**To:** Design
**Subject:** Safety cap for solvent reservoirs, three ports

Liquid chromatography labs stand open-necked solvent bottles beside their instruments. Vapour gets out, dust gets in, and tubes get twisted whenever a bottle is changed. We want a three-port safety cap for these bottles: two ports for tubes and one for filtered air. I expect to sell 20,000 a year.

**It must fit**
- GL45 glass necks to DIN 168: 44.7 mm outside, 30 mm bore, cap thread 45.3 by 4 mm.
- Tubes of 3.2 mm outside diameter, running uncut to the bottle's floor, in standard 1/4-28 flat-bottom ports. Users tighten them by finger and must be able to close a port they don't need.
- A male Luer lock (ISO 80369-7) at the air inlet, for a gas line or drying tube.

**It must do**
- Let a bottle be changed without twisting the tubes.
- Close on the bottle with no more than 2 N m.
- Admit air for 300 ml/min of liquid drawn, at no more than 30 mbar of suction, and stop 2 micron dust.
- Hold vapour in when the pump rests, up to 50 mbar.
- Show, without anyone keeping a log, that the air filter is due after six months.
- Take a 20 N sideways knock on the air inlet, at its widest part.

**Limits**
- The hand grip is at most 65 mm across, as bottles stand close together. Nothing rises more than 85 mm above the cap's lower edge.
- At most 80 g fitted, so that an empty bottle stays steady.
- Water, methanol and acetonitrile. Whatever is kept goes through the dishwasher and a 121 °C autoclave; whatever is renewed every six months need not.

This is a premium product, but the six-monthly renewal must be cheap. We are a plastic labware maker. We don't mould rubber, and assembly is handwork at a bench with nothing larger than an arbor press.

# The design

**What the bottle and the pump ask for**

The tubes must stand still while the cap turns. Liquid solvent may meet only fluoropolymers. Some of the cap is kept and sterilised; the rest is thrown away twice a year. The forces are small: 2 N m at the neck, finger torque at the ports and a 20 N knock at the air inlet. Heat is harder, because PTFE grows about 0.5 mm on a 35 mm diameter between the bench and 121 °C.

**A ring that turns round a still insert**

A one-piece cap with three ports is simplest, but 14 mm of neck thread at 4 mm pitch is 3.5 turns, and both tubes would take them at every change. So a screw ring turns round an insert that carries the ports.

The ring is PPS-GF40, which stands the autoclave and the solvents. It holds about 16 cm³ of material, or 26 g. In aluminium it would weigh 43 g and take the cap from 70 to about 87 g, over the limit. It is 55.6 mm across.

The insert is turned from PTFE. Moulding it in PFA would save machining, but the body is 17.6 mm thick at its middle and would sink unless cored out between the ports.

The insert's 34.9 mm journal runs in a 35.5 mm bore. At 121 °C it grows 34.9 × 0.00014 × 100 = 0.49 mm and the ring about 0.07 mm, so some 0.2 mm of play remains. A 36 mm bead above the bore keeps the insert captive with 0.4 mm of end play. It is pressed through once and is not meant to come out.

**Sealing the glass without showing it rubber**

A bare PTFE face would creep and loosen; a bare rubber ring would meet the solvent. I put an FKM gasket, 2 mm thick, in a groove behind a 0.6 mm PTFE lip. Only a raised land on the lip, 37.5 to 40.5 mm across, touches the rim.

With friction of 0.14 at thread and shoulder, 1.8 N m gives 1,800 / (0.64 + 0.14 × 41.4) = 280 N. I estimate that this squeezes the gasket by 15%, or 0.3 mm. The lip bends over 3 mm from its root, so its strain is 3 × 0.6 × 0.3 / (2 × 3²) = 3%, which PTFE bears.

**Three ports and room for fingers**

The ports stand 120 degrees apart and lean outward by 15 degrees, square to a domed top of 52.5 mm radius, so that a shoulder lands evenly. Upright ports in the same places would leave 11 mm between a tube and the valve's lid. Leaning, they leave about 25 mm, enough for a finger. They can't move farther out: the valve's 8 mm shoulder already reaches 17.4 mm of the insert's 17.5 mm radius.

**Gripping a tube by finger**

Each tube passes through a hollow PEEK fitting and a bought ETFE ferrule. The ferrule's foot seals on the port's floor. The fitting's hollow cone, blunter than the ferrule's, closes the ferrule's tip on the tube. At 110 N mm the push is 110 / (0.2 × 6.35) = 87 N, or 7 MPa on the foot's 12.1 mm². After 0.6 mm the fitting lands on the foot, so the tube can't be choked as long as the foot holds. Strong fingers give 0.3 N m, and a PFA fitting would yield from an estimated 0.2. PEEK costs more but is several times stronger, and it stays dry behind the ferrule. A cone moulded on the fitting would save the ferrule, but the wear would then fall on the fitting.

A spare port takes a PFA blind plug, packed loose. Its narrow land beds straight into the PTFE floor, with the ferrule taken out.

**An air valve that is thrown away whole**

A filter built into the insert would go through every wash and couldn't be renewed cheaply. So filter and check valve sit in one unit that screws into the third port. Its body, retainer and lid are PP V0.

A weighted ball would depend on how the valve leans. A bought FFKM duckbill shuts by its own rubber, and vapour pressure presses it tighter. It should open at about 10 mbar. Its rim is squeezed from 1.2 to 0.95 mm, 21%, and so seals and also acts as the spring that clamps the filter. The filter is a bought 1 micron PTFE disc with 12.6 mm open. The narrowest bore is 2 mm, where 300 ml/min of air runs at 5,000 / 3.14 = 1,600 mm/s, a negligible loss.

The lid carries the female Luer lock. It snaps in with an unbroken bead that also seals, and four tabs stop it turning when a gas line is tightened.

A 20 N knock at the lid's edge gives 20 × 30.8 = 616 N mm at the port. The thread's root alone would see 616 / 13.7 = 45 MPa, too much for PP. So the sealing land beds by 0.2 mm, and then the shoulder lands on the dome. The thread now carries about 616 / 3.25 = 190 N over 17.8 mm², or 11 MPa, and the hollow stem just above it sees 20 × 27.8 / 44 = 13 MPa.

**Telling the user when**

A handwritten date is a log by another name. A bought time label, started by bursting a dye blister, shows six months in a window. It sits on a PP paddle that clips round the valve's stem and swivels to face the reader. The paddle's border stands level with the start button and guards it from a flat knock. The back has a recess for a date.

**Making 20,000 a year**

- The ring is injection moulded on an unscrewing core. Its lugs widen downward and its notches upward, so one cavity draws off both.
- The insert is turned in two chuckings, and its ports are cut on an inclined indexing head.
- The gasket is die-cut from sheet, since we don't mould rubber; its web is 4 mm.
- Fittings, plug and valve body are moulded with split jaws for the thread, and their sealing ends are formed in a seamless cavity.
- The retainer needs a plain two-plate mould, the lid two jaws for its lugs, and the carrier a side pin through its clips.
- Duckbill, ferrules, filter and label are bought.

**Putting it together**

1. Work the gasket in behind the insert's lip.
2. Press the insert into the ring from below, an estimated 1.5 kN on the arbor press. The 41.8 mm flange passes the 42.6 mm thread crests.
3. Drop duckbill, retainer and filter into the valve body and snap the lid on.
4. Fit the ferrules, fittings and valve.
5. Stick the label on its carrier and clip it to the stem. Pack the plug loose.

**Check against the brief**

- GL45 neck, 1/4-28 ports, 3.2 mm tube and Luer lock: met, by standard sizes.
- Closing a spare port: the plug fits; how tightly its land seals in the PTFE is to be tested.
- Tubes not twisted: met for the free turns. Over the last 27 degrees, while the gasket is squeezed by 0.3 mm, friction may drag the insert round; to be tested.
- Closing at 2 N m or less: 1.8 N m expected, to be tested.
- 300 ml/min at 30 mbar: to be tested; filter and duckbill decide it.
- 2 micron dust: the 1 micron pores stop it; that none passes round the filter's clamped rim is to be tested.
- Holding 50 mbar: to be tested.
- Six-month signal: met by the label's rating. Its 25 N starting force is an estimate that the supplier must confirm.
- 20 N knock: not shown. The 190 N press on at most half of the shoulder's 17 mm², so 190 / 8.5 = 22 MPa, and the dome's PTFE edge yields. A lower valve, or a wider shoulder with its port moved inward to make room, has to be worked out, then tested.
- Grip 65 mm: met, 55.6 mm.
- Height 85 mm: met, 75.4 mm with the valve seated.
- Mass 80 g: met, about 70 g.
- 121 °C, dishwasher and solvents: met for ring, insert, ferrules, fittings and plug, whose materials stand all three. The gasket depends on the lip to keep solvent off it, and its FKM grade is to be tested in repeated steam and alkaline detergent. Valve, carrier and label must come off first; the carrier stands only 110 °C, so it is renewed with them.
- Cheap renewal: not costed.

Known weak spots:
- At the 0.3 N m of strong fingers a fitting pushes with 300 / (0.2 × 6.35) = 236 N, or 20 MPa on the port's PTFE floor. The fitting's rim meets only 5.2 mm² of the ferrule's foot; if the whole push fell there, it would be 236 / 5.2 = 45 MPa, and the ETFE may yield and let the tube be choked. The fitting's head must therefore be changed to slip at a torque that floor and foot can bear, which is still to be worked out. Port and ferrule then have to be tested under strong fingers before release.
- The blind plug is still PFA. The same 236 N on its land's 3.3 mm² is 72 MPa, several times what PFA bears, so strong fingers flatten the land. The plug needs a wider land and a slipping head as well, and has to be tested at 0.3 N m before release.
- Turned outward, the paddle reaches 72 mm from the cap's axis; the user must swivel it clear of the next bottle.
- Pressed from the front alone, the paddle swings away, so the label is started with a finger behind it.
- The port axes meet 34.5 mm below the bottle's rim, so the two tubes must bend past each other there.
- The valve has no outward relief, so a warm bottle or an open gas line can build pressure until the glass bursts. Safety against that is missed, and the cap must not go on sale before the valve unit has a tested relief valve that vents straight to the room above 50 mbar and keeps the bottle below its limit at the gas line's full supply; it makes each renewal dearer. Still to be worked out are the bottle's limit, the gas line's greatest flow, the vent area that these call for and a place for the relief valve in the unit. The model doesn't have it yet.

design.py (build123d, millimetres) builds the pieces and their assembly, and ends with product, the parts list, where each made piece names the folder of its shop programs. Its other words: bodies: what moves as one, the first standing still; joins: how the copies of a body hold; joints: a tree, each at 0 in the pose drawn; after: joints that move first; holds_by: the pair that keeps a setting, or hand, or load; flexible: thin and springy; followers: pushed along until they touch; order: each copy with the way it comes from, and how far; show: about six seconds of the product at work; comes_out: pulls right out; beside: lies by the product; flexes: a piece that bends as the hinge; bends: pressed aside as the other moves; limbs: a latch, tab or flap that bends as part of its piece; yearly: how many are made in a year; spec: the ratings, loads, sizes and flows of such a product; turn: leaves its place by turning.

FILE: design.py
"""GL45 safety cap for a solvent reservoir: two tube ports and a filtered air valve with a time label."""
from math import hypot, radians, sqrt, tan

from build123d import *


# Standard faces
GL45_D, GL45_PITCH, GL45_CREST_D = 45.3, 4, 42.6  # GL45 cap thread, DIN 168
UNF_D, UNF_PITCH, UNF_DRILL = 6.35, 0.907, 5.5  # 1/4-28 UNF
LUER_D, LUER_TAPER, LUER_LUGS, LUER_LUG_W = 4.29, 0.06, 7.8, 2.8  # female Luer lock, ISO 80369-7
PORT_DEPTH, PORT_THREAD, MALE_THREAD = 8.4, 7, 5.6  # 1/4-28 flat-bottom port, and the thread that enters it
TUBE_BORE = 3.3  # takes tube of 3.2 outside

# Screw ring
RING_R, RING_H = 27.8, 28.7
RING_BORE, BORE_CHAMFER = 35.5, (0.25, 0.35)  # the chamfer lies under the insert's bead and gives it end play
RIM_Z, FLARE_Z, BAND_Z, EDGE_Z = 1.2, 5.5, (11.5, 19.1), 27.5
WALL_R, WALL_DRAFT, BAND_STEP = 25.9, 1.3, 0.1
GRIPS = 8
LUG_W, LUG_H, LUG_TOP_R = (11.1, 5.5), 10.9, 27.3
NOTCH_W, NOTCH_Z, NOTCH_R, NOTCH_LEAN, NOTCH_BLEND = (5.3, 10.6), 19.6, 24.2, 12, 0.3
CEILING_Z, THREAD_Z, MOUTH_D = 25.5, (4, 19.5), 48.4

# Insert and gasket
INSERT_D, DOME_R, DOME_Z, EDGE_R = 35, 52.5, 38, 0.4
BEAD_D, BEAD_Z, BEAD_FLANK = 36, 29.1, 0.75  # pressed through the ring's bore once; it stays over the bore when the PTFE shrinks in the cold
JOURNAL_D, FLANGE_D, FLANGE_T = 34.9, 41.8, 2.5  # they keep their play in the ring at 121 C
GROOVE_D, GASKET_D, GASKET_T = 33, 41, 2  # FKM of 60 Shore A that fills its groove, squeezed 15% over the land at 1.8 N m
LIP_T, LAND_D, LAND_H, DISH_D = 0.6, (37.5, 40.5), 0.4, 36.5  # only the land near the lip's free edge meets the GL45 rim
GROOVE_Z = CEILING_Z - FLANGE_T - GASKET_T
SEAL_Z = GROOVE_Z - LIP_T - LAND_H
PORT_TILT, PORT_ANGLES, PORT_MOUTH_D = 15, (-83, 157, 37), 6.5

# Fitting, ferrule and blind plug; heights from the mouth of a port
HEAD_Z, LOBE_R, FLANK_R, HEAD_BORE = (3.3, 4.3, 9.9), 4.65, 3.2, 4.4
SCOOP_AT, SCOOP_R = 7.8, (4.65, 5.05)
NECK_D, THREAD_TOP, FITTING_TURNS = 6.1, 2.6, (-7, 13)
FERRULE_D, FERRULE_T, FERRULE_L, FERRULE_CONE, FERRULE_BORE = 5.1, 1.2, 3.2, (4.3, 3.7), 3.25  # flangeless ferrule for 1/4-28
PILOT_D, CONE_D, NIP = 5.3, 4.4, 0.6  # the fitting's hollow cone closes the ferrule for this travel, then lands on its foot
CONE_SLOPE = (CONE_D - FERRULE_CONE[1]) / 2 / (FERRULE_L - FERRULE_T - NIP)
PILOT_Z = FERRULE_T + NIP - PORT_DEPTH
THROAT_Z = PILOT_Z + (CONE_D - TUBE_BORE) / 2 / CONE_SLOPE
FITTING_THREAD = (NIP - MALE_THREAD, THREAD_TOP)
PILOT_TOP = FITTING_THREAD[0] - 0.4
TIP_D, TIP_LAND, TIP_BITE = 4.8, (3.9, 4.4), 0.2  # the narrow land of valve and plug beds in the port's floor
TIP_Z, TIP_BACK, TIP_ROOT = -PORT_DEPTH - TIP_BITE, -PORT_DEPTH + TIP_BITE, -MALE_THREAD - 0.6
PLUG_FLOOR, PLUG_AT = -6, (0, 38)

# Air valve; heights from its shoulder
STEM_D, STEM_TOP, COLLAR_D, COLLAR_Z, COLLAR_T = 8, 18.3, 9.4, 11.7, 0.9
CUP_R, CUP_Z, LID_GAP = (9.85, 10.2), (20.5, 29.6), 0.3
LID_Z = CUP_Z[1] + LID_GAP  # the gap lets the bead click home before the lid lands
CUP_BORE, LEDGE_R, LEDGE_Z, STEM_BORE, AIR_BORE = 15.4, 6.1, 21.6, 5, 2
SNAP_Z, SNAP, SNAP_L, SNAP_SQUEEZE, SPIGOT_R = 27, 0.24, 1.5, 0.04, (6.3, 7.68)  # the bead holds and seals all round
TABS, TAB_Z, TAB_R = 4, 23.6, (10.2, 10.8)
TAB_FLANK = 5.8, 5  # a tab stands at 45 degrees; its flanks lie so far from the X and Y axes, at its tip and its root
RECESS_R, TAB_GAP, NIB, NIB_H = 9, 0.45, 0.3, 0.9
LID_R, LID_EDGE_Z, LID_FLAT_R, LID_TOP, HUB_D, HUB_TOP = 10.9, 30.8, 6, 32.5, 5.8, 39.6
LUER_LUG_T, LUER_LUG_TURN, VALVE_TURN = (0.5, 1.1), 67.5, -17.5
LUER_END = 31.1
FILTER_D, FILTER_T, FILTER_SQUEEZE, FILTER_Z = 15, 0.5, 0.05, 23.4  # bought die-cut to order
RIM_D, RIM_T, RIM_SQUEEZE, SEAT_Z = 7, 1.2, 0.25, 19.6  # the duckbill's rim is also the spring that clamps the filter
BILL_D, BILL_Z, BILL_LIP, BILL_LAND, RUBBER_T = 4.2, (13.3, 17.8), 0.4, 0.5, 0.5
RETAINER_BORE, RETAINER_T, RETAINER_FLOAT = 2.8, 1.6, 0.2  # it floats over the ledge, which only stops it while the lid is pressed on
RETAINER_Z = SEAT_Z + RIM_T - RIM_SQUEEZE
GATE_FLAT_X = 7  # a flat on the retainer's edge keeps the gate's vestige off the cup's bore

# Label carrier and time label; x from the stem's axis, z from the collar's middle; x of button and window from the label's middle, of ticks from the window's
CLIP_D, CLIP_AT, CLIP_H, CLIP_SLOT, CLIP_MOUTH = 10.2, 0.4, 8.2, 1.2, 6.8  # set toward the arm, so the fingers thicken to their roots
CLIP_BORE, CLIP_SET = 7.7, 0.2  # the free bore is smaller than the stem, so the fingers press
CLIP_LIP, CLIP_LIP_T, CLIP_LEAD = 1.6, 0.8, 25
FINGER_ROOT, FINGER_Y = (4.4, 1.9), 1.6  # a finger leaves the arm's fillet here: the middle of that section, and its edge in the bore
ARM_T, ARM_X = 2, 9.4
PADDLE_X, PADDLE_H, PADDLE_T, PADDLE_R, WEB_T = (12.4, 55.4), 21.8, 2.8, 3.2, 1.3
LABEL_X, LABEL_W, LABEL_H, LABEL_T, LABEL_R, LABEL_GAP = 33.7, 40, 19, 0.6, 2, 0.25
BUTTON_X, BUTTON_D, BUTTON_TRAVEL = -10.4, 12.4, 0.3
WINDOW_X, WINDOW_W, WINDOW_H, TICKS_X = 9, 16.2, 6.4, (-7, 3.7)
LABEL_BACK, WICK_T, BUTTON_T = 0.15, 0.35, 0.3
BLISTER_R, FILM_T, SPOUT_W, SPOUT_H = (5.5, 3.5), 0.025, 2, 0.2  # the dye cell at its foot and crown, its film and its spout
BLISTER_Z = LABEL_BACK - 2 * FILM_T  # both films lie flat under the pressed button
SPOUT_L = WINDOW_X - WINDOW_W / 2 - BUTTON_X
CARRIER_TURN = -61.5


def port(angle):
    """The mouth of a port: its axis stands square to the dome."""
    return Pos(0, 0, DOME_Z - DOME_R) * Rot(0, 0, angle) * Rot(0, PORT_TILT, 0) * Pos(0, 0, dome(PORT_MOUTH_D / 2))


def dome(r):
    """Height of the dome over its centre of curvature, at a radius."""
    return sqrt(DOME_R**2 - r**2)


def wall(z, steps=0):
    """Outside radius of the ring's drafted wall, above so many steps of the label band."""
    return WALL_R - (z - FLARE_Z) * tan(radians(WALL_DRAFT)) - steps * BAND_STEP


def outline(*points, rounds={}):
    """A closed outline in the open sketch; rounds gives corners, by their number, a radius."""
    Polygon(*points, align=None)
    for k, radius in rounds.items():
        fillet(vertices().sort_by_distance(points[k])[0], radius)


def wedge(widths, low, high, rounds={}):
    """An upright trapezoid in the open sketch, its corners counted from the lower left."""
    outline((-widths[0] / 2, low), (widths[0] / 2, low), (widths[1] / 2, high), (-widths[1] / 2, high), rounds=rounds)


def make_screw_ring():
    with BuildPart() as lug:
        with BuildSketch(Plane.XZ):
            outline((MOUTH_D / 2, RIM_Z), (RING_R, RIM_Z), (LUG_TOP_R, LUG_H), (MOUTH_D / 2, LUG_H))
        revolve(axis=Axis.Z)
        with BuildSketch(Plane.YZ):
            wedge(LUG_W, RIM_Z, LUG_H, rounds={2: 0.8, 3: 0.8})
        extrude(amount=RING_R + 1, mode=Mode.INTERSECT)
        fillet(faces().sort_by(Axis.X)[-1].edges().filter_by(lambda edge: edge.center().Z > RIM_Z + 1), 0.4)
    with BuildPart() as notch:
        with BuildSketch(Pos(NOTCH_R, 0, NOTCH_Z) * Rot(0, -NOTCH_LEAN, 0) * Plane.YZ.location):
            wedge(NOTCH_W, 0, RING_H - NOTCH_Z + 0.5, rounds={0: 0.8, 1: 0.8})
        extrude(amount=5, dir=(1, 0, 0))
        fillet(faces().sort_by(Axis.X)[0].edges().filter_by(lambda edge: edge.center().Z < RING_H - 1), NOTCH_BLEND)
    with BuildPart() as ring:
        with BuildSketch(Plane.XZ):  # foot, label band and top
            band = [(wall(z, k + step), z) for k, z in enumerate(BAND_Z) for step in (0, 1)]
            outline((MOUTH_D / 2, 0), (RING_R - 0.4, 0), (RING_R, 0.4), (RING_R, RIM_Z), (WALL_R, FLARE_Z), *band,
                    (wall(EDGE_Z, 2), EDGE_Z), (RING_BORE / 2 + BORE_CHAMFER[0], RING_H), (RING_BORE / 2, RING_H - BORE_CHAMFER[1]),
                    (RING_BORE / 2, CEILING_Z + 0.6), (RING_BORE / 2 + 0.4, CEILING_Z),
                    (GL45_CREST_D / 2 - 0.05, CEILING_Z), (GL45_CREST_D / 2, THREAD_Z[1] + 1),
                    (GL45_D / 2, THREAD_Z[1]), (GL45_D / 2, THREAD_Z[0]), rounds={4: 1.5, 9: 0.5, 14: 0.3, 15: 0.8, 16: 0.8})
        revolve(axis=Axis.Z)
        with PolarLocations(0, GRIPS, start_angle=180 / GRIPS):
            add(lug.part)
        with PolarLocations(0, GRIPS):
            add(notch.part, mode=Mode.SUBTRACT)
        fillet([e for e in edges() if NOTCH_Z - 0.1 < (p := e @ 0.5).Z < EDGE_Z - 0.5 and abs(hypot(p.X, p.Y) - wall(p.Z, 2)) < 0.01], NOTCH_BLEND)
    return ring.part


def insert_side():
    """Radius and height of the insert's side, from the dome's edge down to the flange's top corner."""
    r, bead = INSERT_D / 2, BEAD_D / 2
    return [(r, DOME_Z - DOME_R + dome(r)), (r, BEAD_Z + 1.7), (bead, BEAD_Z + 0.5), (bead, BEAD_Z), (JOURNAL_D / 2, BEAD_Z - BEAD_FLANK),
            (JOURNAL_D / 2, CEILING_Z), (FLANGE_D / 2 - 0.3, CEILING_Z), (FLANGE_D / 2, CEILING_Z - 0.3)]


def make_insert():
    with BuildPart() as bore:  # 1/4-28 UNF flat-bottom port
        with BuildSketch(Plane.XZ):
            outline((0, 1), (PORT_MOUTH_D / 2 + 1, 1), (UNF_D / 2, (UNF_D - PORT_MOUTH_D) / 2), (UNF_D / 2, -PORT_THREAD),
                    (UNF_DRILL / 2, -PORT_THREAD), (UNF_DRILL / 2, -PORT_DEPTH), (TUBE_BORE / 2, -PORT_DEPTH), (TUBE_BORE / 2, -20), (0, -20))
        revolve(axis=Axis.Z)
    side, dish = insert_side(), SEAL_Z + LAND_H
    with BuildPart() as insert:
        with BuildSketch(Plane.XZ):
            with BuildLine():
                RadiusArc((0, DOME_Z), side[0], DOME_R)
                Polyline(*side, (FLANGE_D / 2, dish), (LAND_D[1] / 2, SEAL_Z), (LAND_D[0] / 2, SEAL_Z), (DISH_D / 2, dish), (0, dish), (0, DOME_Z))
            make_face()
            fillet(vertices().sort_by_distance(side[0])[0], EDGE_R)
            with Locations((GROOVE_D / 2, GROOVE_Z)):  # gasket groove behind the sealing lip
                Rectangle(FLANGE_D, GASKET_T, align=Align.MIN, mode=Mode.SUBTRACT)
        revolve(axis=Axis.Z)
        with Locations(*map(port, PORT_ANGLES)):
            add(bore.part, mode=Mode.SUBTRACT)
    return insert.part


def make_gasket():
    with BuildPart() as gasket:
        with BuildSketch():
            Circle(GASKET_D / 2)
            Circle(GROOVE_D / 2, mode=Mode.SUBTRACT)
        extrude(amount=GASKET_T)
    return gasket.part


def lobed_screw(end, bore):
    """Three-lobed head on a 1/4-28 UNF shank; end and bore run up from the tip, outside and inside."""
    neck, under, top = HEAD_Z
    with BuildPart() as screw:
        with BuildSketch(Plane.XY.offset(neck)):
            RegularPolygon(FLANK_R, 3, major_radius=False)
            RegularPolygon(LOBE_R, 3, major_radius=False, rotation=60, mode=Mode.INTERSECT)
        extrude(amount=top - neck, taper=0.6)
        with Locations((0, 0, neck)), PolarLocations(SCOOP_AT, 3, start_angle=60):
            Cone(*SCOOP_R, top - neck, align=(Align.CENTER, Align.CENTER, Align.MIN), mode=Mode.SUBTRACT)
        fillet(edges().group_by(Axis.Z)[-1], 0.2)
        with BuildSketch(Plane.XZ):
            outline((NECK_D / 2, neck), (LOBE_R + 0.2, neck), (LOBE_R + 0.2, under))
        revolve(axis=Axis.Z, mode=Mode.SUBTRACT)
        with BuildSketch(Plane.XZ):
            outline(*end, (UNF_D / 2, THREAD_TOP), (NECK_D / 2, THREAD_TOP + 0.2), (NECK_D / 2, neck), (0, neck))
        revolve(axis=Axis.Z)
        with BuildSketch(Plane.XZ):
            outline(*bore, (TUBE_BORE / 2 + 0.09, under), (HEAD_BORE / 2, top), (0, top))
        revolve(axis=Axis.Z, mode=Mode.SUBTRACT)
    return screw.part


def make_fitting():
    end = [(0, PILOT_Z), (PILOT_D / 2, PILOT_Z), (PILOT_D / 2, PILOT_TOP), (UNF_D / 2, FITTING_THREAD[0])]  # pilot and hollow cone
    return lobed_screw(end, [(0, PILOT_Z), (CONE_D / 2, PILOT_Z), (TUBE_BORE / 2, THROAT_Z)])


def make_ferrule():
    with BuildPart() as ferrule:  # its foot seals on the port's floor, its cone on the tube
        with BuildSketch(Plane.XZ):
            outline((FERRULE_BORE / 2, 0), (FERRULE_D / 2, 0), (FERRULE_D / 2, FERRULE_T), (FERRULE_CONE[0] / 2, FERRULE_T),
                    (FERRULE_CONE[1] / 2, FERRULE_L), (FERRULE_BORE / 2, FERRULE_L))
        revolve(axis=Axis.Z)
    return ferrule.part


def sealing_tip():
    """Section of the valve's and the plug's end, from the axis over the land to the start of the thread."""
    return [(0, TIP_BACK), (TUBE_BORE / 2, TIP_BACK), (TIP_LAND[0] / 2, TIP_Z), (TIP_LAND[1] / 2, TIP_Z), (TIP_D / 2 - 0.03, TIP_BACK),
            (TIP_D / 2, TIP_ROOT), (UNF_D / 2, -MALE_THREAD)]


def make_blind_plug():
    return lobed_screw(sealing_tip(), [(0, PLUG_FLOOR), (AIR_BORE / 2, PLUG_FLOOR)])  # cored from the head


def snap_bead(squeeze=0):
    """Section of the lid's bead, from its lead-in up over its 45 degree holding flank; with squeeze, of the cup's groove."""
    r, crest = SPIGOT_R[1], SPIGOT_R[1] + SNAP - squeeze
    return [(r, SNAP_Z - SNAP_L), (crest, SNAP_Z - SNAP - 0.3), (crest, SNAP_Z - SNAP + squeeze), (r, SNAP_Z)]


def corner_piece(section, flank, radius):
    """What lies of a revolved section beyond two like flanks, one along X and one along Y: a tab, or its recess."""
    with BuildPart() as piece:
        with BuildSketch(Plane.XZ):
            outline(*section)
        revolve(axis=Axis.Z)
        for plane in (Plane.XZ, Plane.YZ):
            with BuildSketch(plane):
                outline(*flank, (2 * LID_R, flank[-1][1]), (2 * LID_R, flank[0][1]), rounds={0: radius})
            extrude(amount=2 * LID_R, both=True, mode=Mode.INTERSECT)
    return piece.part


def make_valve_body():
    stem, bore, top, pocket = STEM_D / 2, CUP_BORE / 2, CUP_Z[1], RIM_D / 2 + 0.1
    low, high = COLLAR_Z - COLLAR_T / 2, COLLAR_Z + COLLAR_T / 2
    (tip, root), foot, nib = (x - TAB_GAP for x in TAB_FLANK), TAB_Z - TAB_GAP, top - NIB_H
    recess = corner_piece([(RECESS_R + 0.1, foot - 1), (LID_R, foot - 1), (LID_R, top), (RECESS_R, top)],
                          [(tip, foot), (root + 0.1, nib), (root + NIB + 0.1, nib), (root + NIB, top)], 0.9)
    with BuildPart() as body:
        with BuildSketch(Plane.XZ):  # sealing tip, 1/4-28 UNF thread, stop shoulder, stem, collar and cup
            outline(*sealing_tip(), (UNF_D / 2, 0), (stem, 0), (stem, low), (COLLAR_D / 2, low),
                    (COLLAR_D / 2, high), (stem, high), (stem, STEM_TOP), *zip(CUP_R, CUP_Z), (0, top), rounds={13: 2, 14: 0.4})
        revolve(axis=Axis.Z)
        with BuildSketch(Plane.XZ):  # air passage, pocket for the duckbill's rim, funnel, ledge and snap groove
            outline((0, TIP_Z), (AIR_BORE / 2, TIP_Z), (AIR_BORE / 2 + 0.1, 0.5), (STEM_BORE / 2 - 0.16, 3), (STEM_BORE / 2, SEAT_Z),
                    (pocket, SEAT_Z), (pocket + 0.05, SEAT_Z + 0.7), (LEDGE_R, LEDGE_Z), (bore - 0.05, LEDGE_Z),
                    (bore + 0.03, top - 0.6), (bore + 0.35, top), (0, top), rounds={2: 1, 3: 1, 8: 0.2})
            outline(*snap_bead(SNAP_SQUEEZE))
        revolve(axis=Axis.Z, mode=Mode.SUBTRACT)
        with PolarLocations(0, TABS):
            add(recess, mode=Mode.SUBTRACT)
    return body.part


def make_valve_lid():
    under, (inner, outer), hub = LID_Z, SPIGOT_R, HUB_D / 2
    end, reach = FILTER_Z + FILTER_T - FILTER_SQUEEZE, LUER_LUGS / 2
    tab = corner_piece([(RECESS_R + 0.2, TAB_Z), (TAB_R[0], TAB_Z), (TAB_R[1], under), (RECESS_R + 0.1, under)], list(zip(TAB_FLANK, (TAB_Z, under))), 0.6)
    with BuildPart() as luer_lug:
        with BuildSketch(Plane.XZ):
            outline((hub - 0.3, HUB_TOP), (reach, HUB_TOP), (reach, HUB_TOP - LUER_LUG_T[0]), (hub - 0.3, HUB_TOP - LUER_LUG_T[1]))
        revolve(axis=Axis.Z)
        with BuildSketch():
            wedge((HUB_D - 0.4, LUER_LUG_W - 0.2), 0, reach)
        extrude(amount=HUB_TOP, mode=Mode.INTERSECT)
    with BuildPart() as lid:
        with BuildSketch(Plane.XZ):  # female Luer lock
            outline((LUER_D / 2, HUB_TOP), (hub - 0.05, HUB_TOP), (hub + 0.05, LID_TOP), (LID_FLAT_R, LID_TOP),
                    (LID_R, LID_EDGE_Z), (LID_R, under), (outer + 0.03, under), *snap_bead()[::-1], (outer - 0.15, end),
                    (inner + 0.1, end), (inner, under + 0.6), ((LUER_D - LUER_TAPER * (HUB_TOP - LUER_END)) / 2, LUER_END),
                    rounds={2: 0.8, 4: 0.4, 6: 0.3, 13: 0.8})
        revolve(axis=Axis.Z)
        with PolarLocations(0, TABS):
            add(tab)
        with PolarLocations(0, 2, start_angle=LUER_LUG_TURN):
            add(luer_lug.part)
    return lid.part


def make_duckbill():
    """Barrel and sealing rim of the bought valve, which is one piece of rubber with its two lips."""
    r, rim, top = BILL_D / 2, RIM_D / 2, SEAT_Z + RIM_T
    with BuildPart() as duckbill:
        with BuildSketch(Plane.XZ):
            outline((r - RUBBER_T, BILL_Z[1]), (r, BILL_Z[1]), (r, SEAT_Z), (rim, SEAT_Z), (rim, top), (r - RUBBER_T, top))
        revolve(axis=Axis.Z)
    return duckbill.part


def make_duckbill_lip():
    """Half of the bill. It is moulded shut and slit with a blade, so the lips lie together all round their edges."""
    (tip, root), r = BILL_Z, BILL_D / 2
    with BuildPart() as hollow:
        with BuildSketch(Plane.YZ):
            outline((0, tip + BILL_LAND), (r - RUBBER_T, root), (0, root))
        extrude(amount=r, both=True)
        Cylinder(r - RUBBER_T, 2 * root, mode=Mode.INTERSECT)
    with BuildPart() as lip:
        with BuildSketch(Plane.YZ):
            outline((0, tip), (BILL_LIP, tip), (r, root - BILL_LAND), (r, root), (0, root))
        extrude(amount=r, both=True)
        Cylinder(r, 2 * root, mode=Mode.INTERSECT)
        add(hollow.part, mode=Mode.SUBTRACT)
    return lip.part


def make_retainer():
    """A dish that squeezes the duckbill's rim with its hub and carries the filter on its edge."""
    hub, edge, bore, r = RETAINER_Z, LEDGE_Z + RETAINER_FLOAT, RETAINER_BORE / 2, FILTER_D / 2
    with BuildPart() as retainer:
        with BuildSketch(Plane.XZ):
            outline((bore, hub), (RIM_D / 2, hub), (LEDGE_R, edge), (r - 0.2, edge), (r, edge + 0.2), (r + 0.05, FILTER_Z),
                    (SPIGOT_R[0], FILTER_Z), (RIM_D / 2, hub + RETAINER_T), (bore + 0.05, hub + RETAINER_T))
        revolve(axis=Axis.Z)
        split(bisect_by=Plane.YZ.offset(GATE_FLAT_X), keep=Keep.BOTTOM)
    return retainer.part


def make_filter_disc():
    with BuildPart() as disc:
        Cylinder(FILTER_D / 2, FILTER_T, align=(Align.CENTER, Align.CENTER, Align.MIN))
    return disc.part


def clip_mouth(length, wall=0):
    """The clips' lead-in, from the end of their bore outward; with wall, the outside of its lips."""
    x, y = CLIP_SET - sqrt(CLIP_BORE**2 - CLIP_MOUTH**2) / 2, CLIP_MOUTH / 2 + wall
    flare = y + length * tan(radians(CLIP_LEAD))
    return [(x, -y), (x, y), (x - length, flare), (x - length, -flare)]


def clip_opening():
    """The room for the stem in the clips, and their mouth."""
    with BuildSketch() as opening:
        with Locations((CLIP_SET, 0)):
            Circle(CLIP_BORE / 2)
        outline(*clip_mouth(CLIP_LIP + 2))
    return opening.sketch


def make_label_carrier():
    near, far = PADDLE_X
    half = [(0, CLIP_H / 2), (ARM_X, CLIP_H / 2), (near + 0.9, PADDLE_H / 2), (far, PADDLE_H / 2)]
    plan = [(0, ARM_T / 2), (ARM_X, ARM_T / 2), (near, PADDLE_T / 2), (far + 1, PADDLE_T / 2)]
    with BuildPart() as carrier:
        with BuildSketch(Plane.XZ):
            outline(*[(x, -z) for x, z in half], *half[::-1], rounds={1: 0.8, 6: 0.8, **dict.fromkeys((2, 3, 4, 5), PADDLE_R)})
        extrude(amount=PADDLE_T / 2, both=True)
        fillet(edges().filter_by(Plane.XZ), 0.4)
        with BuildSketch():
            outline(*[(x, -y) for x, y in plan], *plan[::-1])
        extrude(amount=PADDLE_H, both=True, mode=Mode.INTERSECT)
        with BuildSketch(Plane.XZ.offset(WEB_T / 2), Plane.XZ.offset(-PADDLE_T / 2)):  # label in front; date field behind
            with Locations((LABEL_X, 0)):
                RectangleRounded(LABEL_W + 2 * LABEL_GAP, LABEL_H + 2 * LABEL_GAP, LABEL_R + LABEL_GAP)
        extrude(amount=(PADDLE_T - WEB_T) / 2, mode=Mode.SUBTRACT)
        fillet(edges(Select.LAST).filter_by(lambda edge: abs(edge.center().Y) < WEB_T / 2 + 0.01), 0.25)
        with BuildSketch():
            with Locations((CLIP_AT, 0)):
                Circle(CLIP_D / 2)
            outline(*clip_mouth(CLIP_LIP, CLIP_LIP_T))
        extrude(amount=CLIP_H / 2, both=True)
        fillet([e for e in edges().filter_by(Axis.Z) if abs(e.center().Y) > 0.5 and 0 < e.center().X < CLIP_AT + CLIP_D / 2], 1.5)
        extrude(clip_opening(), CLIP_H, both=True, mode=Mode.SUBTRACT)
        Box(COLLAR_D + 0.8, CLIP_D + 1, CLIP_SLOT, mode=Mode.SUBTRACT)
    return carrier.part


def make_time_label():
    with BuildPart() as label:
        with BuildSketch():
            RectangleRounded(LABEL_W, LABEL_H, LABEL_R)
        extrude(amount=LABEL_T)
        with BuildSketch(Plane.XY.offset(LABEL_T)):
            with Locations((WINDOW_X, 0)):
                RectangleRounded(WINDOW_W, WINDOW_H, 0.5)
        extrude(amount=LABEL_BACK - LABEL_T, mode=Mode.SUBTRACT)
        with Locations((BUTTON_X, 0, BLISTER_Z)):  # the blister's pocket, and a way for its spout under the face
            Cylinder(BUTTON_D / 2 + 0.1, LABEL_T, align=(Align.CENTER, Align.CENTER, Align.MIN), mode=Mode.SUBTRACT)
            Box(SPOUT_L, SPOUT_W, SPOUT_H, align=(Align.MIN, Align.CENTER, Align.MIN), mode=Mode.SUBTRACT)
    return label.part


def make_dye_blister():
    """The label's cell of dye: two films sealed at their rim. The weak seam that shuts its spout bursts onto the wick."""
    (foot, crown), rim, seam = BLISTER_R, BUTTON_D / 2, 2 * FILM_T
    top = seam + BUTTON_TRAVEL
    with BuildPart() as blister:
        with BuildSketch(Plane.XZ):
            outline((0, 0), (rim, 0), (rim, seam), (foot, seam), (crown, top), (0, top))
        revolve(axis=Axis.Z)
        Box(SPOUT_L, SPOUT_W, SPOUT_H, align=(Align.MIN, Align.CENTER, Align.MIN))
        with BuildSketch(Plane.XZ):
            outline((0, FILM_T), (foot, FILM_T), (crown, top - FILM_T), (0, top - FILM_T))
        revolve(axis=Axis.Z, mode=Mode.SUBTRACT)
        with Locations((0, 0, FILM_T)):
            Box(SPOUT_L - FILM_T, SPOUT_W - seam, SPOUT_H - seam, align=(Align.MIN, Align.CENTER, Align.MIN), mode=Mode.SUBTRACT)
    return blister.part


def make_start_button():
    """The pad of the label's face that lies on the dye blister."""
    with BuildPart() as button:
        Cylinder(BUTTON_D / 2, BUTTON_T, align=(Align.CENTER, Align.CENTER, Align.MIN))
        chamfer(edges().sort_by(Axis.Z)[-1], 0.15)
    return button.part


def make_wick():
    """The porous strip that the dye creeps along, seen through the label's window."""
    with BuildPart() as wick:
        with BuildSketch():
            RectangleRounded(WINDOW_W, WINDOW_H, 0.5)
            with Locations((TICKS_X[0], 0)), GridLocations(0, WINDOW_H, 1, 2):  # start tick
                Rectangle(0.4, 2, mode=Mode.SUBTRACT)
            with Locations((TICKS_X[1], 0)), PolarLocations(WINDOW_H / 2, 2, start_angle=90):  # three-month tick
                Polygon((0, -0.5), (0, 0.5), (-1.2, 0), align=None, mode=Mode.SUBTRACT)
        extrude(amount=WICK_T)
    return wick.part


fitting_at = [port(a) * Rot(0, 0, turn) for a, turn in zip(PORT_ANGLES, FITTING_TURNS)]
valve_at = port(PORT_ANGLES[2]) * Pos(0, 0, TIP_BITE) * Rot(0, 0, VALVE_TURN)
lip_at = [valve_at * Rot(0, 0, turn) for turn in (0, 180)]
carrier_at = port(PORT_ANGLES[2]) * Rot(0, 0, CARRIER_TURN) * Pos(0, 0, TIP_BITE + COLLAR_Z)
label_at = carrier_at * Pos(LABEL_X, -WEB_T / 2, 0) * Rot(90, 0, 0)

if __name__ == "__main__":
    fitting, ferrule, lip = make_fitting(), make_ferrule(), make_duckbill_lip()
    assembly = Compound(children=[
        Location() * make_screw_ring(),  # Screw ring-1
        Location() * make_insert(),  # Insert-1
        Pos(0, 0, GROOVE_Z) * make_gasket(),  # Gasket-1
        *[place * Pos(0, 0, -PORT_DEPTH) * ferrule for place in fitting_at],  # Ferrule
        *[place * fitting for place in fitting_at],  # Fitting
        Pos(*PLUG_AT, HEAD_Z[2]) * Rot(180, 0, 0) * make_blind_plug(),  # Blind plug-1
        valve_at * make_valve_body(),  # Valve body-1
        valve_at * make_duckbill(),  # Duckbill-1
        lip_at[0] * lip,  # Back lip-1
        lip_at[1] * lip,  # Front lip-1
        valve_at * make_retainer(),  # Retainer-1
        valve_at * Pos(0, 0, FILTER_Z) * make_filter_disc(),  # Filter disc-1
        valve_at * make_valve_lid(),  # Valve lid-1
        carrier_at * make_label_carrier(),  # Label carrier-1
        label_at * make_time_label(),  # Time label-1
        label_at * Pos(BUTTON_X, 0, BLISTER_Z) * make_dye_blister(),  # Dye blister-1
        label_at * Pos(BUTTON_X, 0, LABEL_BACK + BUTTON_TRAVEL) * make_start_button(),  # Start button-1
        label_at * Pos(WINDOW_X, 0, LABEL_BACK) * make_wick(),  # Wick-1
    ])


def at(place, x=0, y=0, z=0):
    return list((place * Pos(x, y, z)).position)


def way(place, x=0, y=0, z=1):
    return list((place * Pos(x, y, z)).position - place.position)


def unf(start, end):
    return [{"male": True, "d": UNF_D, "pitch": UNF_PITCH, "from": [0, 0, start], "to": [0, 0, end]}]


# Degrees: until a 1/4-28 thread is out of its port; from a ferrule's first touch until it grips the tube, and until the fitting lands on its foot
UNSCREW, GRIP, STOP = 2340, 180, round(360 * NIP / UNF_PITCH)
BEDDING = round(360 * TIP_BITE / UNF_PITCH)  # from the valve's land touching the floor until its shoulder lands
CAP_ON = 1260  # the neck runs 14 mm in the ring's thread
FITTING_ON, TIP_ON = 1980, 2140  # from the thread's start to the first touch of a ferrule, and of a port's floor
BURST_N = 25  # the label is ordered to this starting force, an estimate
LIME, TIMER = "#bfea2e plastic", f"time indicator label 40 x 19, 6 months, self-adhesive, dye blister bursts at {BURST_N} N"
CHECK_VALVE = "duckbill check valve 7 x 7.5, FFKM, normally closed, opens at 10 mbar"
DUCKBILL = ["Duckbill-1", "Back lip-1", "Front lip-1"]
product = {
    "name": "GL45 solvent reservoir safety cap, 3 ports",
    "yearly": 20000,
    "pieces": {
        "Screw ring": {"folder": "screw_ring", "material": "PPS-GF40", "finish": LIME,
                       "threads": [{"male": False, "d": GL45_D, "pitch": GL45_PITCH, "from": [0, 0, THREAD_Z[0]], "to": [0, 0, THREAD_Z[1]]}]},
        "Insert": {"folder": "insert", "material": "PTFE", "finish": "white plastic",
                   "threads": [{"male": False, "d": UNF_D, "pitch": UNF_PITCH, "from": at(port(a)), "to": at(port(a), z=-PORT_THREAD)} for a in PORT_ANGLES]},
        "Gasket": {"folder": "gasket", "material": "rubber FKM", "finish": "black rubber"},
        "Fitting": {"folder": "fitting", "material": "PEEK", "finish": LIME, "threads": unf(*FITTING_THREAD)},
        "Ferrule": {"bought": "flangeless ferrule 1/4-28 for tube 3.2, ETFE", "material": "ETFE", "finish": "white plastic", "grams": 0.04},
        "Blind plug": {"folder": "blind_plug", "material": "PFA", "finish": "white plastic", "threads": unf(-MALE_THREAD, THREAD_TOP)},
        "Valve body": {"folder": "valve_body", "material": "PP V0", "finish": LIME, "threads": unf(-MALE_THREAD, 0)},
        "Duckbill": {"bought": CHECK_VALVE, "material": "rubber FFKM", "finish": "black rubber", "grams": 0.1},
        "Back lip": {"bought": CHECK_VALVE, "material": "rubber FFKM", "finish": "black rubber", "grams": 0.02},
        "Front lip": {"bought": CHECK_VALVE, "material": "rubber FFKM", "finish": "black rubber", "grams": 0.02},
        "Retainer": {"folder": "retainer", "material": "PP V0", "finish": "white plastic"},
        "Filter disc": {"bought": "porous PTFE membrane filter disc 15 x 0.5, 1 micron", "material": "PTFE", "finish": "white plastic", "grams": 0.1},
        "Valve lid": {"folder": "valve_lid", "material": "PP V0", "finish": "#e0121c plastic"},
        "Label carrier": {"folder": "label_carrier", "material": "PP", "finish": LIME},
        "Time label": {"bought": TIMER, "material": "PET", "finish": "#dfe5e6 plastic", "grams": 0.5},
        "Dye blister": {"bought": TIMER, "material": "PET", "finish": "#dfe5e6 plastic", "grams": 0.03, "flexible": True},
        "Start button": {"bought": TIMER, "material": "PET", "finish": "#dfe5e6 plastic", "grams": 0.05},
        "Wick": {"bought": TIMER, "material": "PET", "finish": "#e0121c plastic", "grams": 0.05},
    },
    "bodies": {
        "ring": ["Screw ring-1"],
        "insert": ["Insert-1", "Gasket-1", "Ferrule-1", "Ferrule-2"],
        "fitting 1": ["Fitting-1"],
        "fitting 2": ["Fitting-2"],
        "valve": ["Valve body-1", "Duckbill-1", "Retainer-1", "Filter disc-1", "Valve lid-1"],
        "lip 1": ["Back lip-1"],
        "lip 2": ["Front lip-1"],
        "carrier": ["Label carrier-1", "Time label-1", "Dye blister-1", "Wick-1"],
        "button": ["Start button-1"],
    },
    "beside": ["Blind plug-1"],
    "joins": [["Insert-1", "Screw ring-1", "snap"],  # the bead only keeps it captive: it turns, with 0.4 of end play
              ["Valve lid-1", "Valve body-1", "snap"],
              ["Time label-1", "Label carrier-1", "glue"]],  # the label's own pressure-sensitive adhesive
    "joints": [
        {"name": "swivel", "type": "hinge", "on": "ring", "moves": "insert", "at": [0, 0, CEILING_Z], "axis": [0, 0, 1]},
        *[{"name": f"fitting {k}", "type": "screw", "on": "insert", "moves": f"fitting {k}", "at": at(place), "axis": way(place),
           "pitch": UNF_PITCH, "range": [-STOP, UNSCREW], "comes_out": True, "holds_by": [f"Fitting-{k}", f"Ferrule-{k}"]} for k, place in enumerate(fitting_at, 1)],
        # Below 0 the valve's land beds in the port's floor and seals; its shoulder then lands, and braces the stem against a knock
        {"name": "valve", "type": "screw", "on": "insert", "moves": "valve", "at": at(valve_at), "axis": way(valve_at),
         "pitch": UNF_PITCH, "range": [-BEDDING, UNSCREW], "comes_out": True, "after": {"clip.slide": 25}, "holds_by": ["Valve body-1", "Insert-1"]},
        {"name": "clip", "type": "turn-slide", "on": "valve", "moves": "carrier", "at": at(carrier_at), "axis": way(carrier_at, 1, 0, 0),
         "about": way(carrier_at), "range": {"slide": [0, 25], "turn": [-75, 198]}, "comes_out": True, "holds_by": ["finger 1", "Valve body-1"]},
        {"name": "start", "type": "slide", "on": "carrier", "moves": "button", "at": at(label_at, BUTTON_X), "axis": way(label_at, z=-1), "range": [0, BUTTON_TRAVEL]},
        *[{"name": f"lip {k}", "type": "hinge", "on": "valve", "moves": f"lip {k}", "at": at(place, 0, BILL_D / 2, BILL_Z[1]), "axis": way(place, 1, 0, 0),
           "range": [0, 5], "flexes": DUCKBILL[k], "holds_by": "load"} for k, place in enumerate(lip_at, 1)],
    ],
    "limbs": [{"name": f"finger {k}", "of": "Label carrier-1", "box": [[-CLIP_D, low, -CLIP_H], [ARM_X, high, CLIP_H]],
               "at": at(carrier_at, FINGER_ROOT[0], side * FINGER_ROOT[1]), "axis": way(carrier_at, z=-side), "range": [0, 7]}
              for k, side, low, high in ((1, 1, FINGER_Y, CLIP_D), (2, -1, -CLIP_D, -FINGER_Y))],
    "followers": [{"joint": f"finger {k}", "between": [f"finger {k}", "Valve body-1"], "toward": -1} for k in (1, 2)],
    "bends": [["Dye blister-1", "Start button-1"]],
    "order": [
        {"put": ["Screw ring-1"]},
        {"group": "insert", "steps": [{"put": ["Insert-1"]}, {"put": ["Gasket-1"], "from": [0, 0, -1], "travel": 5}]},
        {"put": ["@insert"], "from": [0, 0, -1], "travel": 40},
        *[{"put": [f"{piece}-{k}"], "from": way(place), "travel": 12} for k, place in enumerate(fitting_at, 1) for piece in ("Ferrule", "Fitting")],
        {"group": "valve", "steps": [{"put": ["Valve body-1"]}, *[{"put": copies, "from": way(valve_at), "travel": 20}
                                                                  for copies in (DUCKBILL, ["Retainer-1"], ["Filter disc-1"], ["Valve lid-1"])]]},
        {"put": ["@valve"], "from": way(valve_at), "travel": 12},
        {"group": "carrier", "steps": [{"put": ["Label carrier-1"]}, {"put": ["Time label-1", "Dye blister-1", "Start button-1", "Wick-1"], "from": way(label_at), "travel": 5}]},
        {"put": ["@carrier"], "from": way(carrier_at, 1, 0, 0), "travel": 12},
        {"put": ["Blind plug-1"], "from": [0, 0, 1], "travel": 20},
    ],
    "show": [{"move": {"swivel": 360}, "seconds": 2},
             {"move": {"fitting 1": 720, "fitting 2": 720}, "seconds": 0.7}, {"move": {"fitting 1": 0, "fitting 2": 0}, "seconds": 0.7},
             {"move": {"start": BUTTON_TRAVEL}, "seconds": 0.3}, {"move": {"start": 0, "clip.turn": 110}, "seconds": 0.8},
             {"move": {"clip.turn": 0, "lip 1": 5, "lip 2": 5}, "seconds": 0.8}, {"move": {"clip.slide": 15, "lip 1": 0, "lip 2": 0}, "seconds": 0.5},
             {"move": {"clip.slide": 0}, "seconds": 0.5}],
    "spec": {
        "grams": 70, "range_c": [0, 121], "bar": 0.1,  # the reservoir runs at room pressure; 0.1 bar is an estimate, not a rating
        "mates": [["Screw ring-1", "GL45 cap"], ["Insert-1", "1/4-28 port"], ["Fitting-1", "1/4-28 fitting"], ["Valve body-1", "1/4-28 fitting"],
                  ["Blind plug-1", "1/4-28 fitting"], ["Valve lid-1", "luer female lock"]],
        # 0.3 N m is the most that fingers give: a fitting seals at 0.11, and PFA would yield from about 0.2, so it is PEEK
        "loads": [{"on": "Insert-1", "newtons": 280, "way": [0, 0, 1], "at": [sum(LAND_D) / 4, 0, SEAL_Z]},
                  {"on": "Valve lid-1", "newtons": 20, "way": way(valve_at, 1, 0, 0), "at": at(valve_at, -LID_R, 0, LID_EDGE_Z)},
                  {"joint": "fitting 1", "newton_metres": 0.3}, {"joint": "valve", "newton_metres": 0.3}],
        # Only vapour reaches the valve's stem and duckbill. Valve and carrier are rated to 110 C and come off before autoclaving
        "wetted": ["Insert-1", "Ferrule-1", "Ferrule-2", "Fitting-1", "Fitting-2", "Blind plug-1", "Valve body-1", *DUCKBILL],
        "meets": ["water", "methanol", "acetonitrile", "solvents", "autoclave"],
        "flows": [{"of": "air", "bar": 0.03, "in": at(valve_at, z=HUB_TOP - 1), "out": at(valve_at, z=-14), "bore": 1,
                   "open": {"lip 1": 5, "lip 2": 5}, "shut": {"lip 1": 0, "lip 2": 0}},
                  # The solvent runs in the user's tubes, which fill these two bores
                  *[{"of": "solvent", "bar": 0.1, "in": at(place, z=HEAD_Z[2] - 1), "out": at(place, z=-14), "bore": 3.2} for place in fitting_at]],
        "acts": [
            {"act": "feed tube", "mate": "tubing 3.2", "from": 0, "to": 150, "grip": "tubing", "at": at(fitting_at[0], z=HEAD_Z[2] + 10), "hold": "Insert-1",
             "by": ["the tube rubbing in the loosened ferrule"], "curve": [[0, 0], [15, 1], [20, 3], [150, 3]], "source": "estimate"},
            {"act": "fitting nut", "joint": "fitting 1", "from": FITTING_ON, "to": -GRIP, "grip": "Fitting-1", "at": at(fitting_at[0], LOBE_R, 0, 7), "hold": "Insert-1",
             "by": [["Fitting-1", "Ferrule-1"]], "curve": [[FITTING_ON, 3], [0, 8], [-GRIP / 2, 50], [-GRIP, 110]], "source": "worked"},
            {"act": "plug spare port", "mate": "1/4-28 port", "from": TIP_ON + BEDDING, "to": 0, "grip": "Blind plug-1", "at": [PLUG_AT[0] + LOBE_R, PLUG_AT[1], 3],
             "hold": "Insert-1", "by": ["its land bedding in the floor"], "curve": [[TIP_ON + BEDDING, 3], [BEDDING, 8], [0, 110]], "source": "worked"},
            {"act": "valve in", "joint": "valve", "from": TIP_ON, "to": -BEDDING, "grip": "Valve body-1", "at": at(valve_at, CUP_R[0], 0, 25), "hold": "Insert-1",
             "by": [["Valve body-1", "Insert-1"]], "curve": [[TIP_ON, 5], [0, 10], [5 - BEDDING, 110], [-BEDDING, 150]], "source": "worked"},
            {"act": "start timer", "joint": "start", "from": 0, "to": BUTTON_TRAVEL, "grip": "Start button-1", "at": at(label_at, BUTTON_X, 0, 0.75),
             "hold": "Label carrier-1", "by": ["Dye blister-1"], "curve": [[0, 0], [0.2, BURST_N], [0.25, 8], [BUTTON_TRAVEL, 20]], "source": "estimate"},
            {"act": "clip on carrier", "joint": "clip.slide", "from": 10, "to": 0, "grip": "Label carrier-1", "at": at(carrier_at, PADDLE_X[0]), "hold": "Insert-1",
             "by": ["finger 1", "finger 2"], "curve": [[10, 0], [3.8, 0], [2.7, 7], [1.6, 4], [0.4, -1], [0, 0]], "source": "worked"},
            {"act": "swivel carrier", "joint": "clip.turn", "from": 0, "to": 90, "grip": "Label carrier-1", "at": at(carrier_at, PADDLE_X[1] - 1), "hold": "Insert-1",
             "by": ["finger 1", "finger 2"], "curve": [[0, 0.2], [90, 0.2]], "source": "worked"},
            {"act": "screw cap", "mate": "GL45 neck", "from": CAP_ON, "to": 0, "grip": "Screw ring-1", "at": [wall(15, 1), 0, 15], "hold": "bottle",
             "by": ["Gasket-1", "thread friction"], "curve": [[CAP_ON, 20], [30, 40], [0, 1800]], "source": "worked"},
            {"act": "screw cap off", "mate": "GL45 neck", "from": 0, "to": CAP_ON, "grip": "Screw ring-1", "at": [wall(15, 1), 0, 15], "hold": "bottle",
             "by": ["Gasket-1", "thread friction"], "curve": [[0, 900], [30, 40], [CAP_ON, 20]], "source": "half of closing"},
            {"act": "turn insert", "joint": "swivel", "from": 0, "to": 360, "grip": "Insert-1", "at": [INSERT_D / 2, 0, BEAD_Z + 4], "hold": "Screw ring-1",
             "by": [["Insert-1", "Screw ring-1"]], "curve": [[0, 2], [360, 2]], "source": "estimate"},
            {"act": "luer lock", "mate": "luer male lock", "from": 180, "to": 0, "grip": "gas line", "at": at(valve_at, z=HUB_TOP), "hold": "Valve lid-1",
             "by": ["taper"], "curve": [[180, 2], [40, 5], [0, 100]], "source": "usual for a Luer lock"},
        ],
    },
}
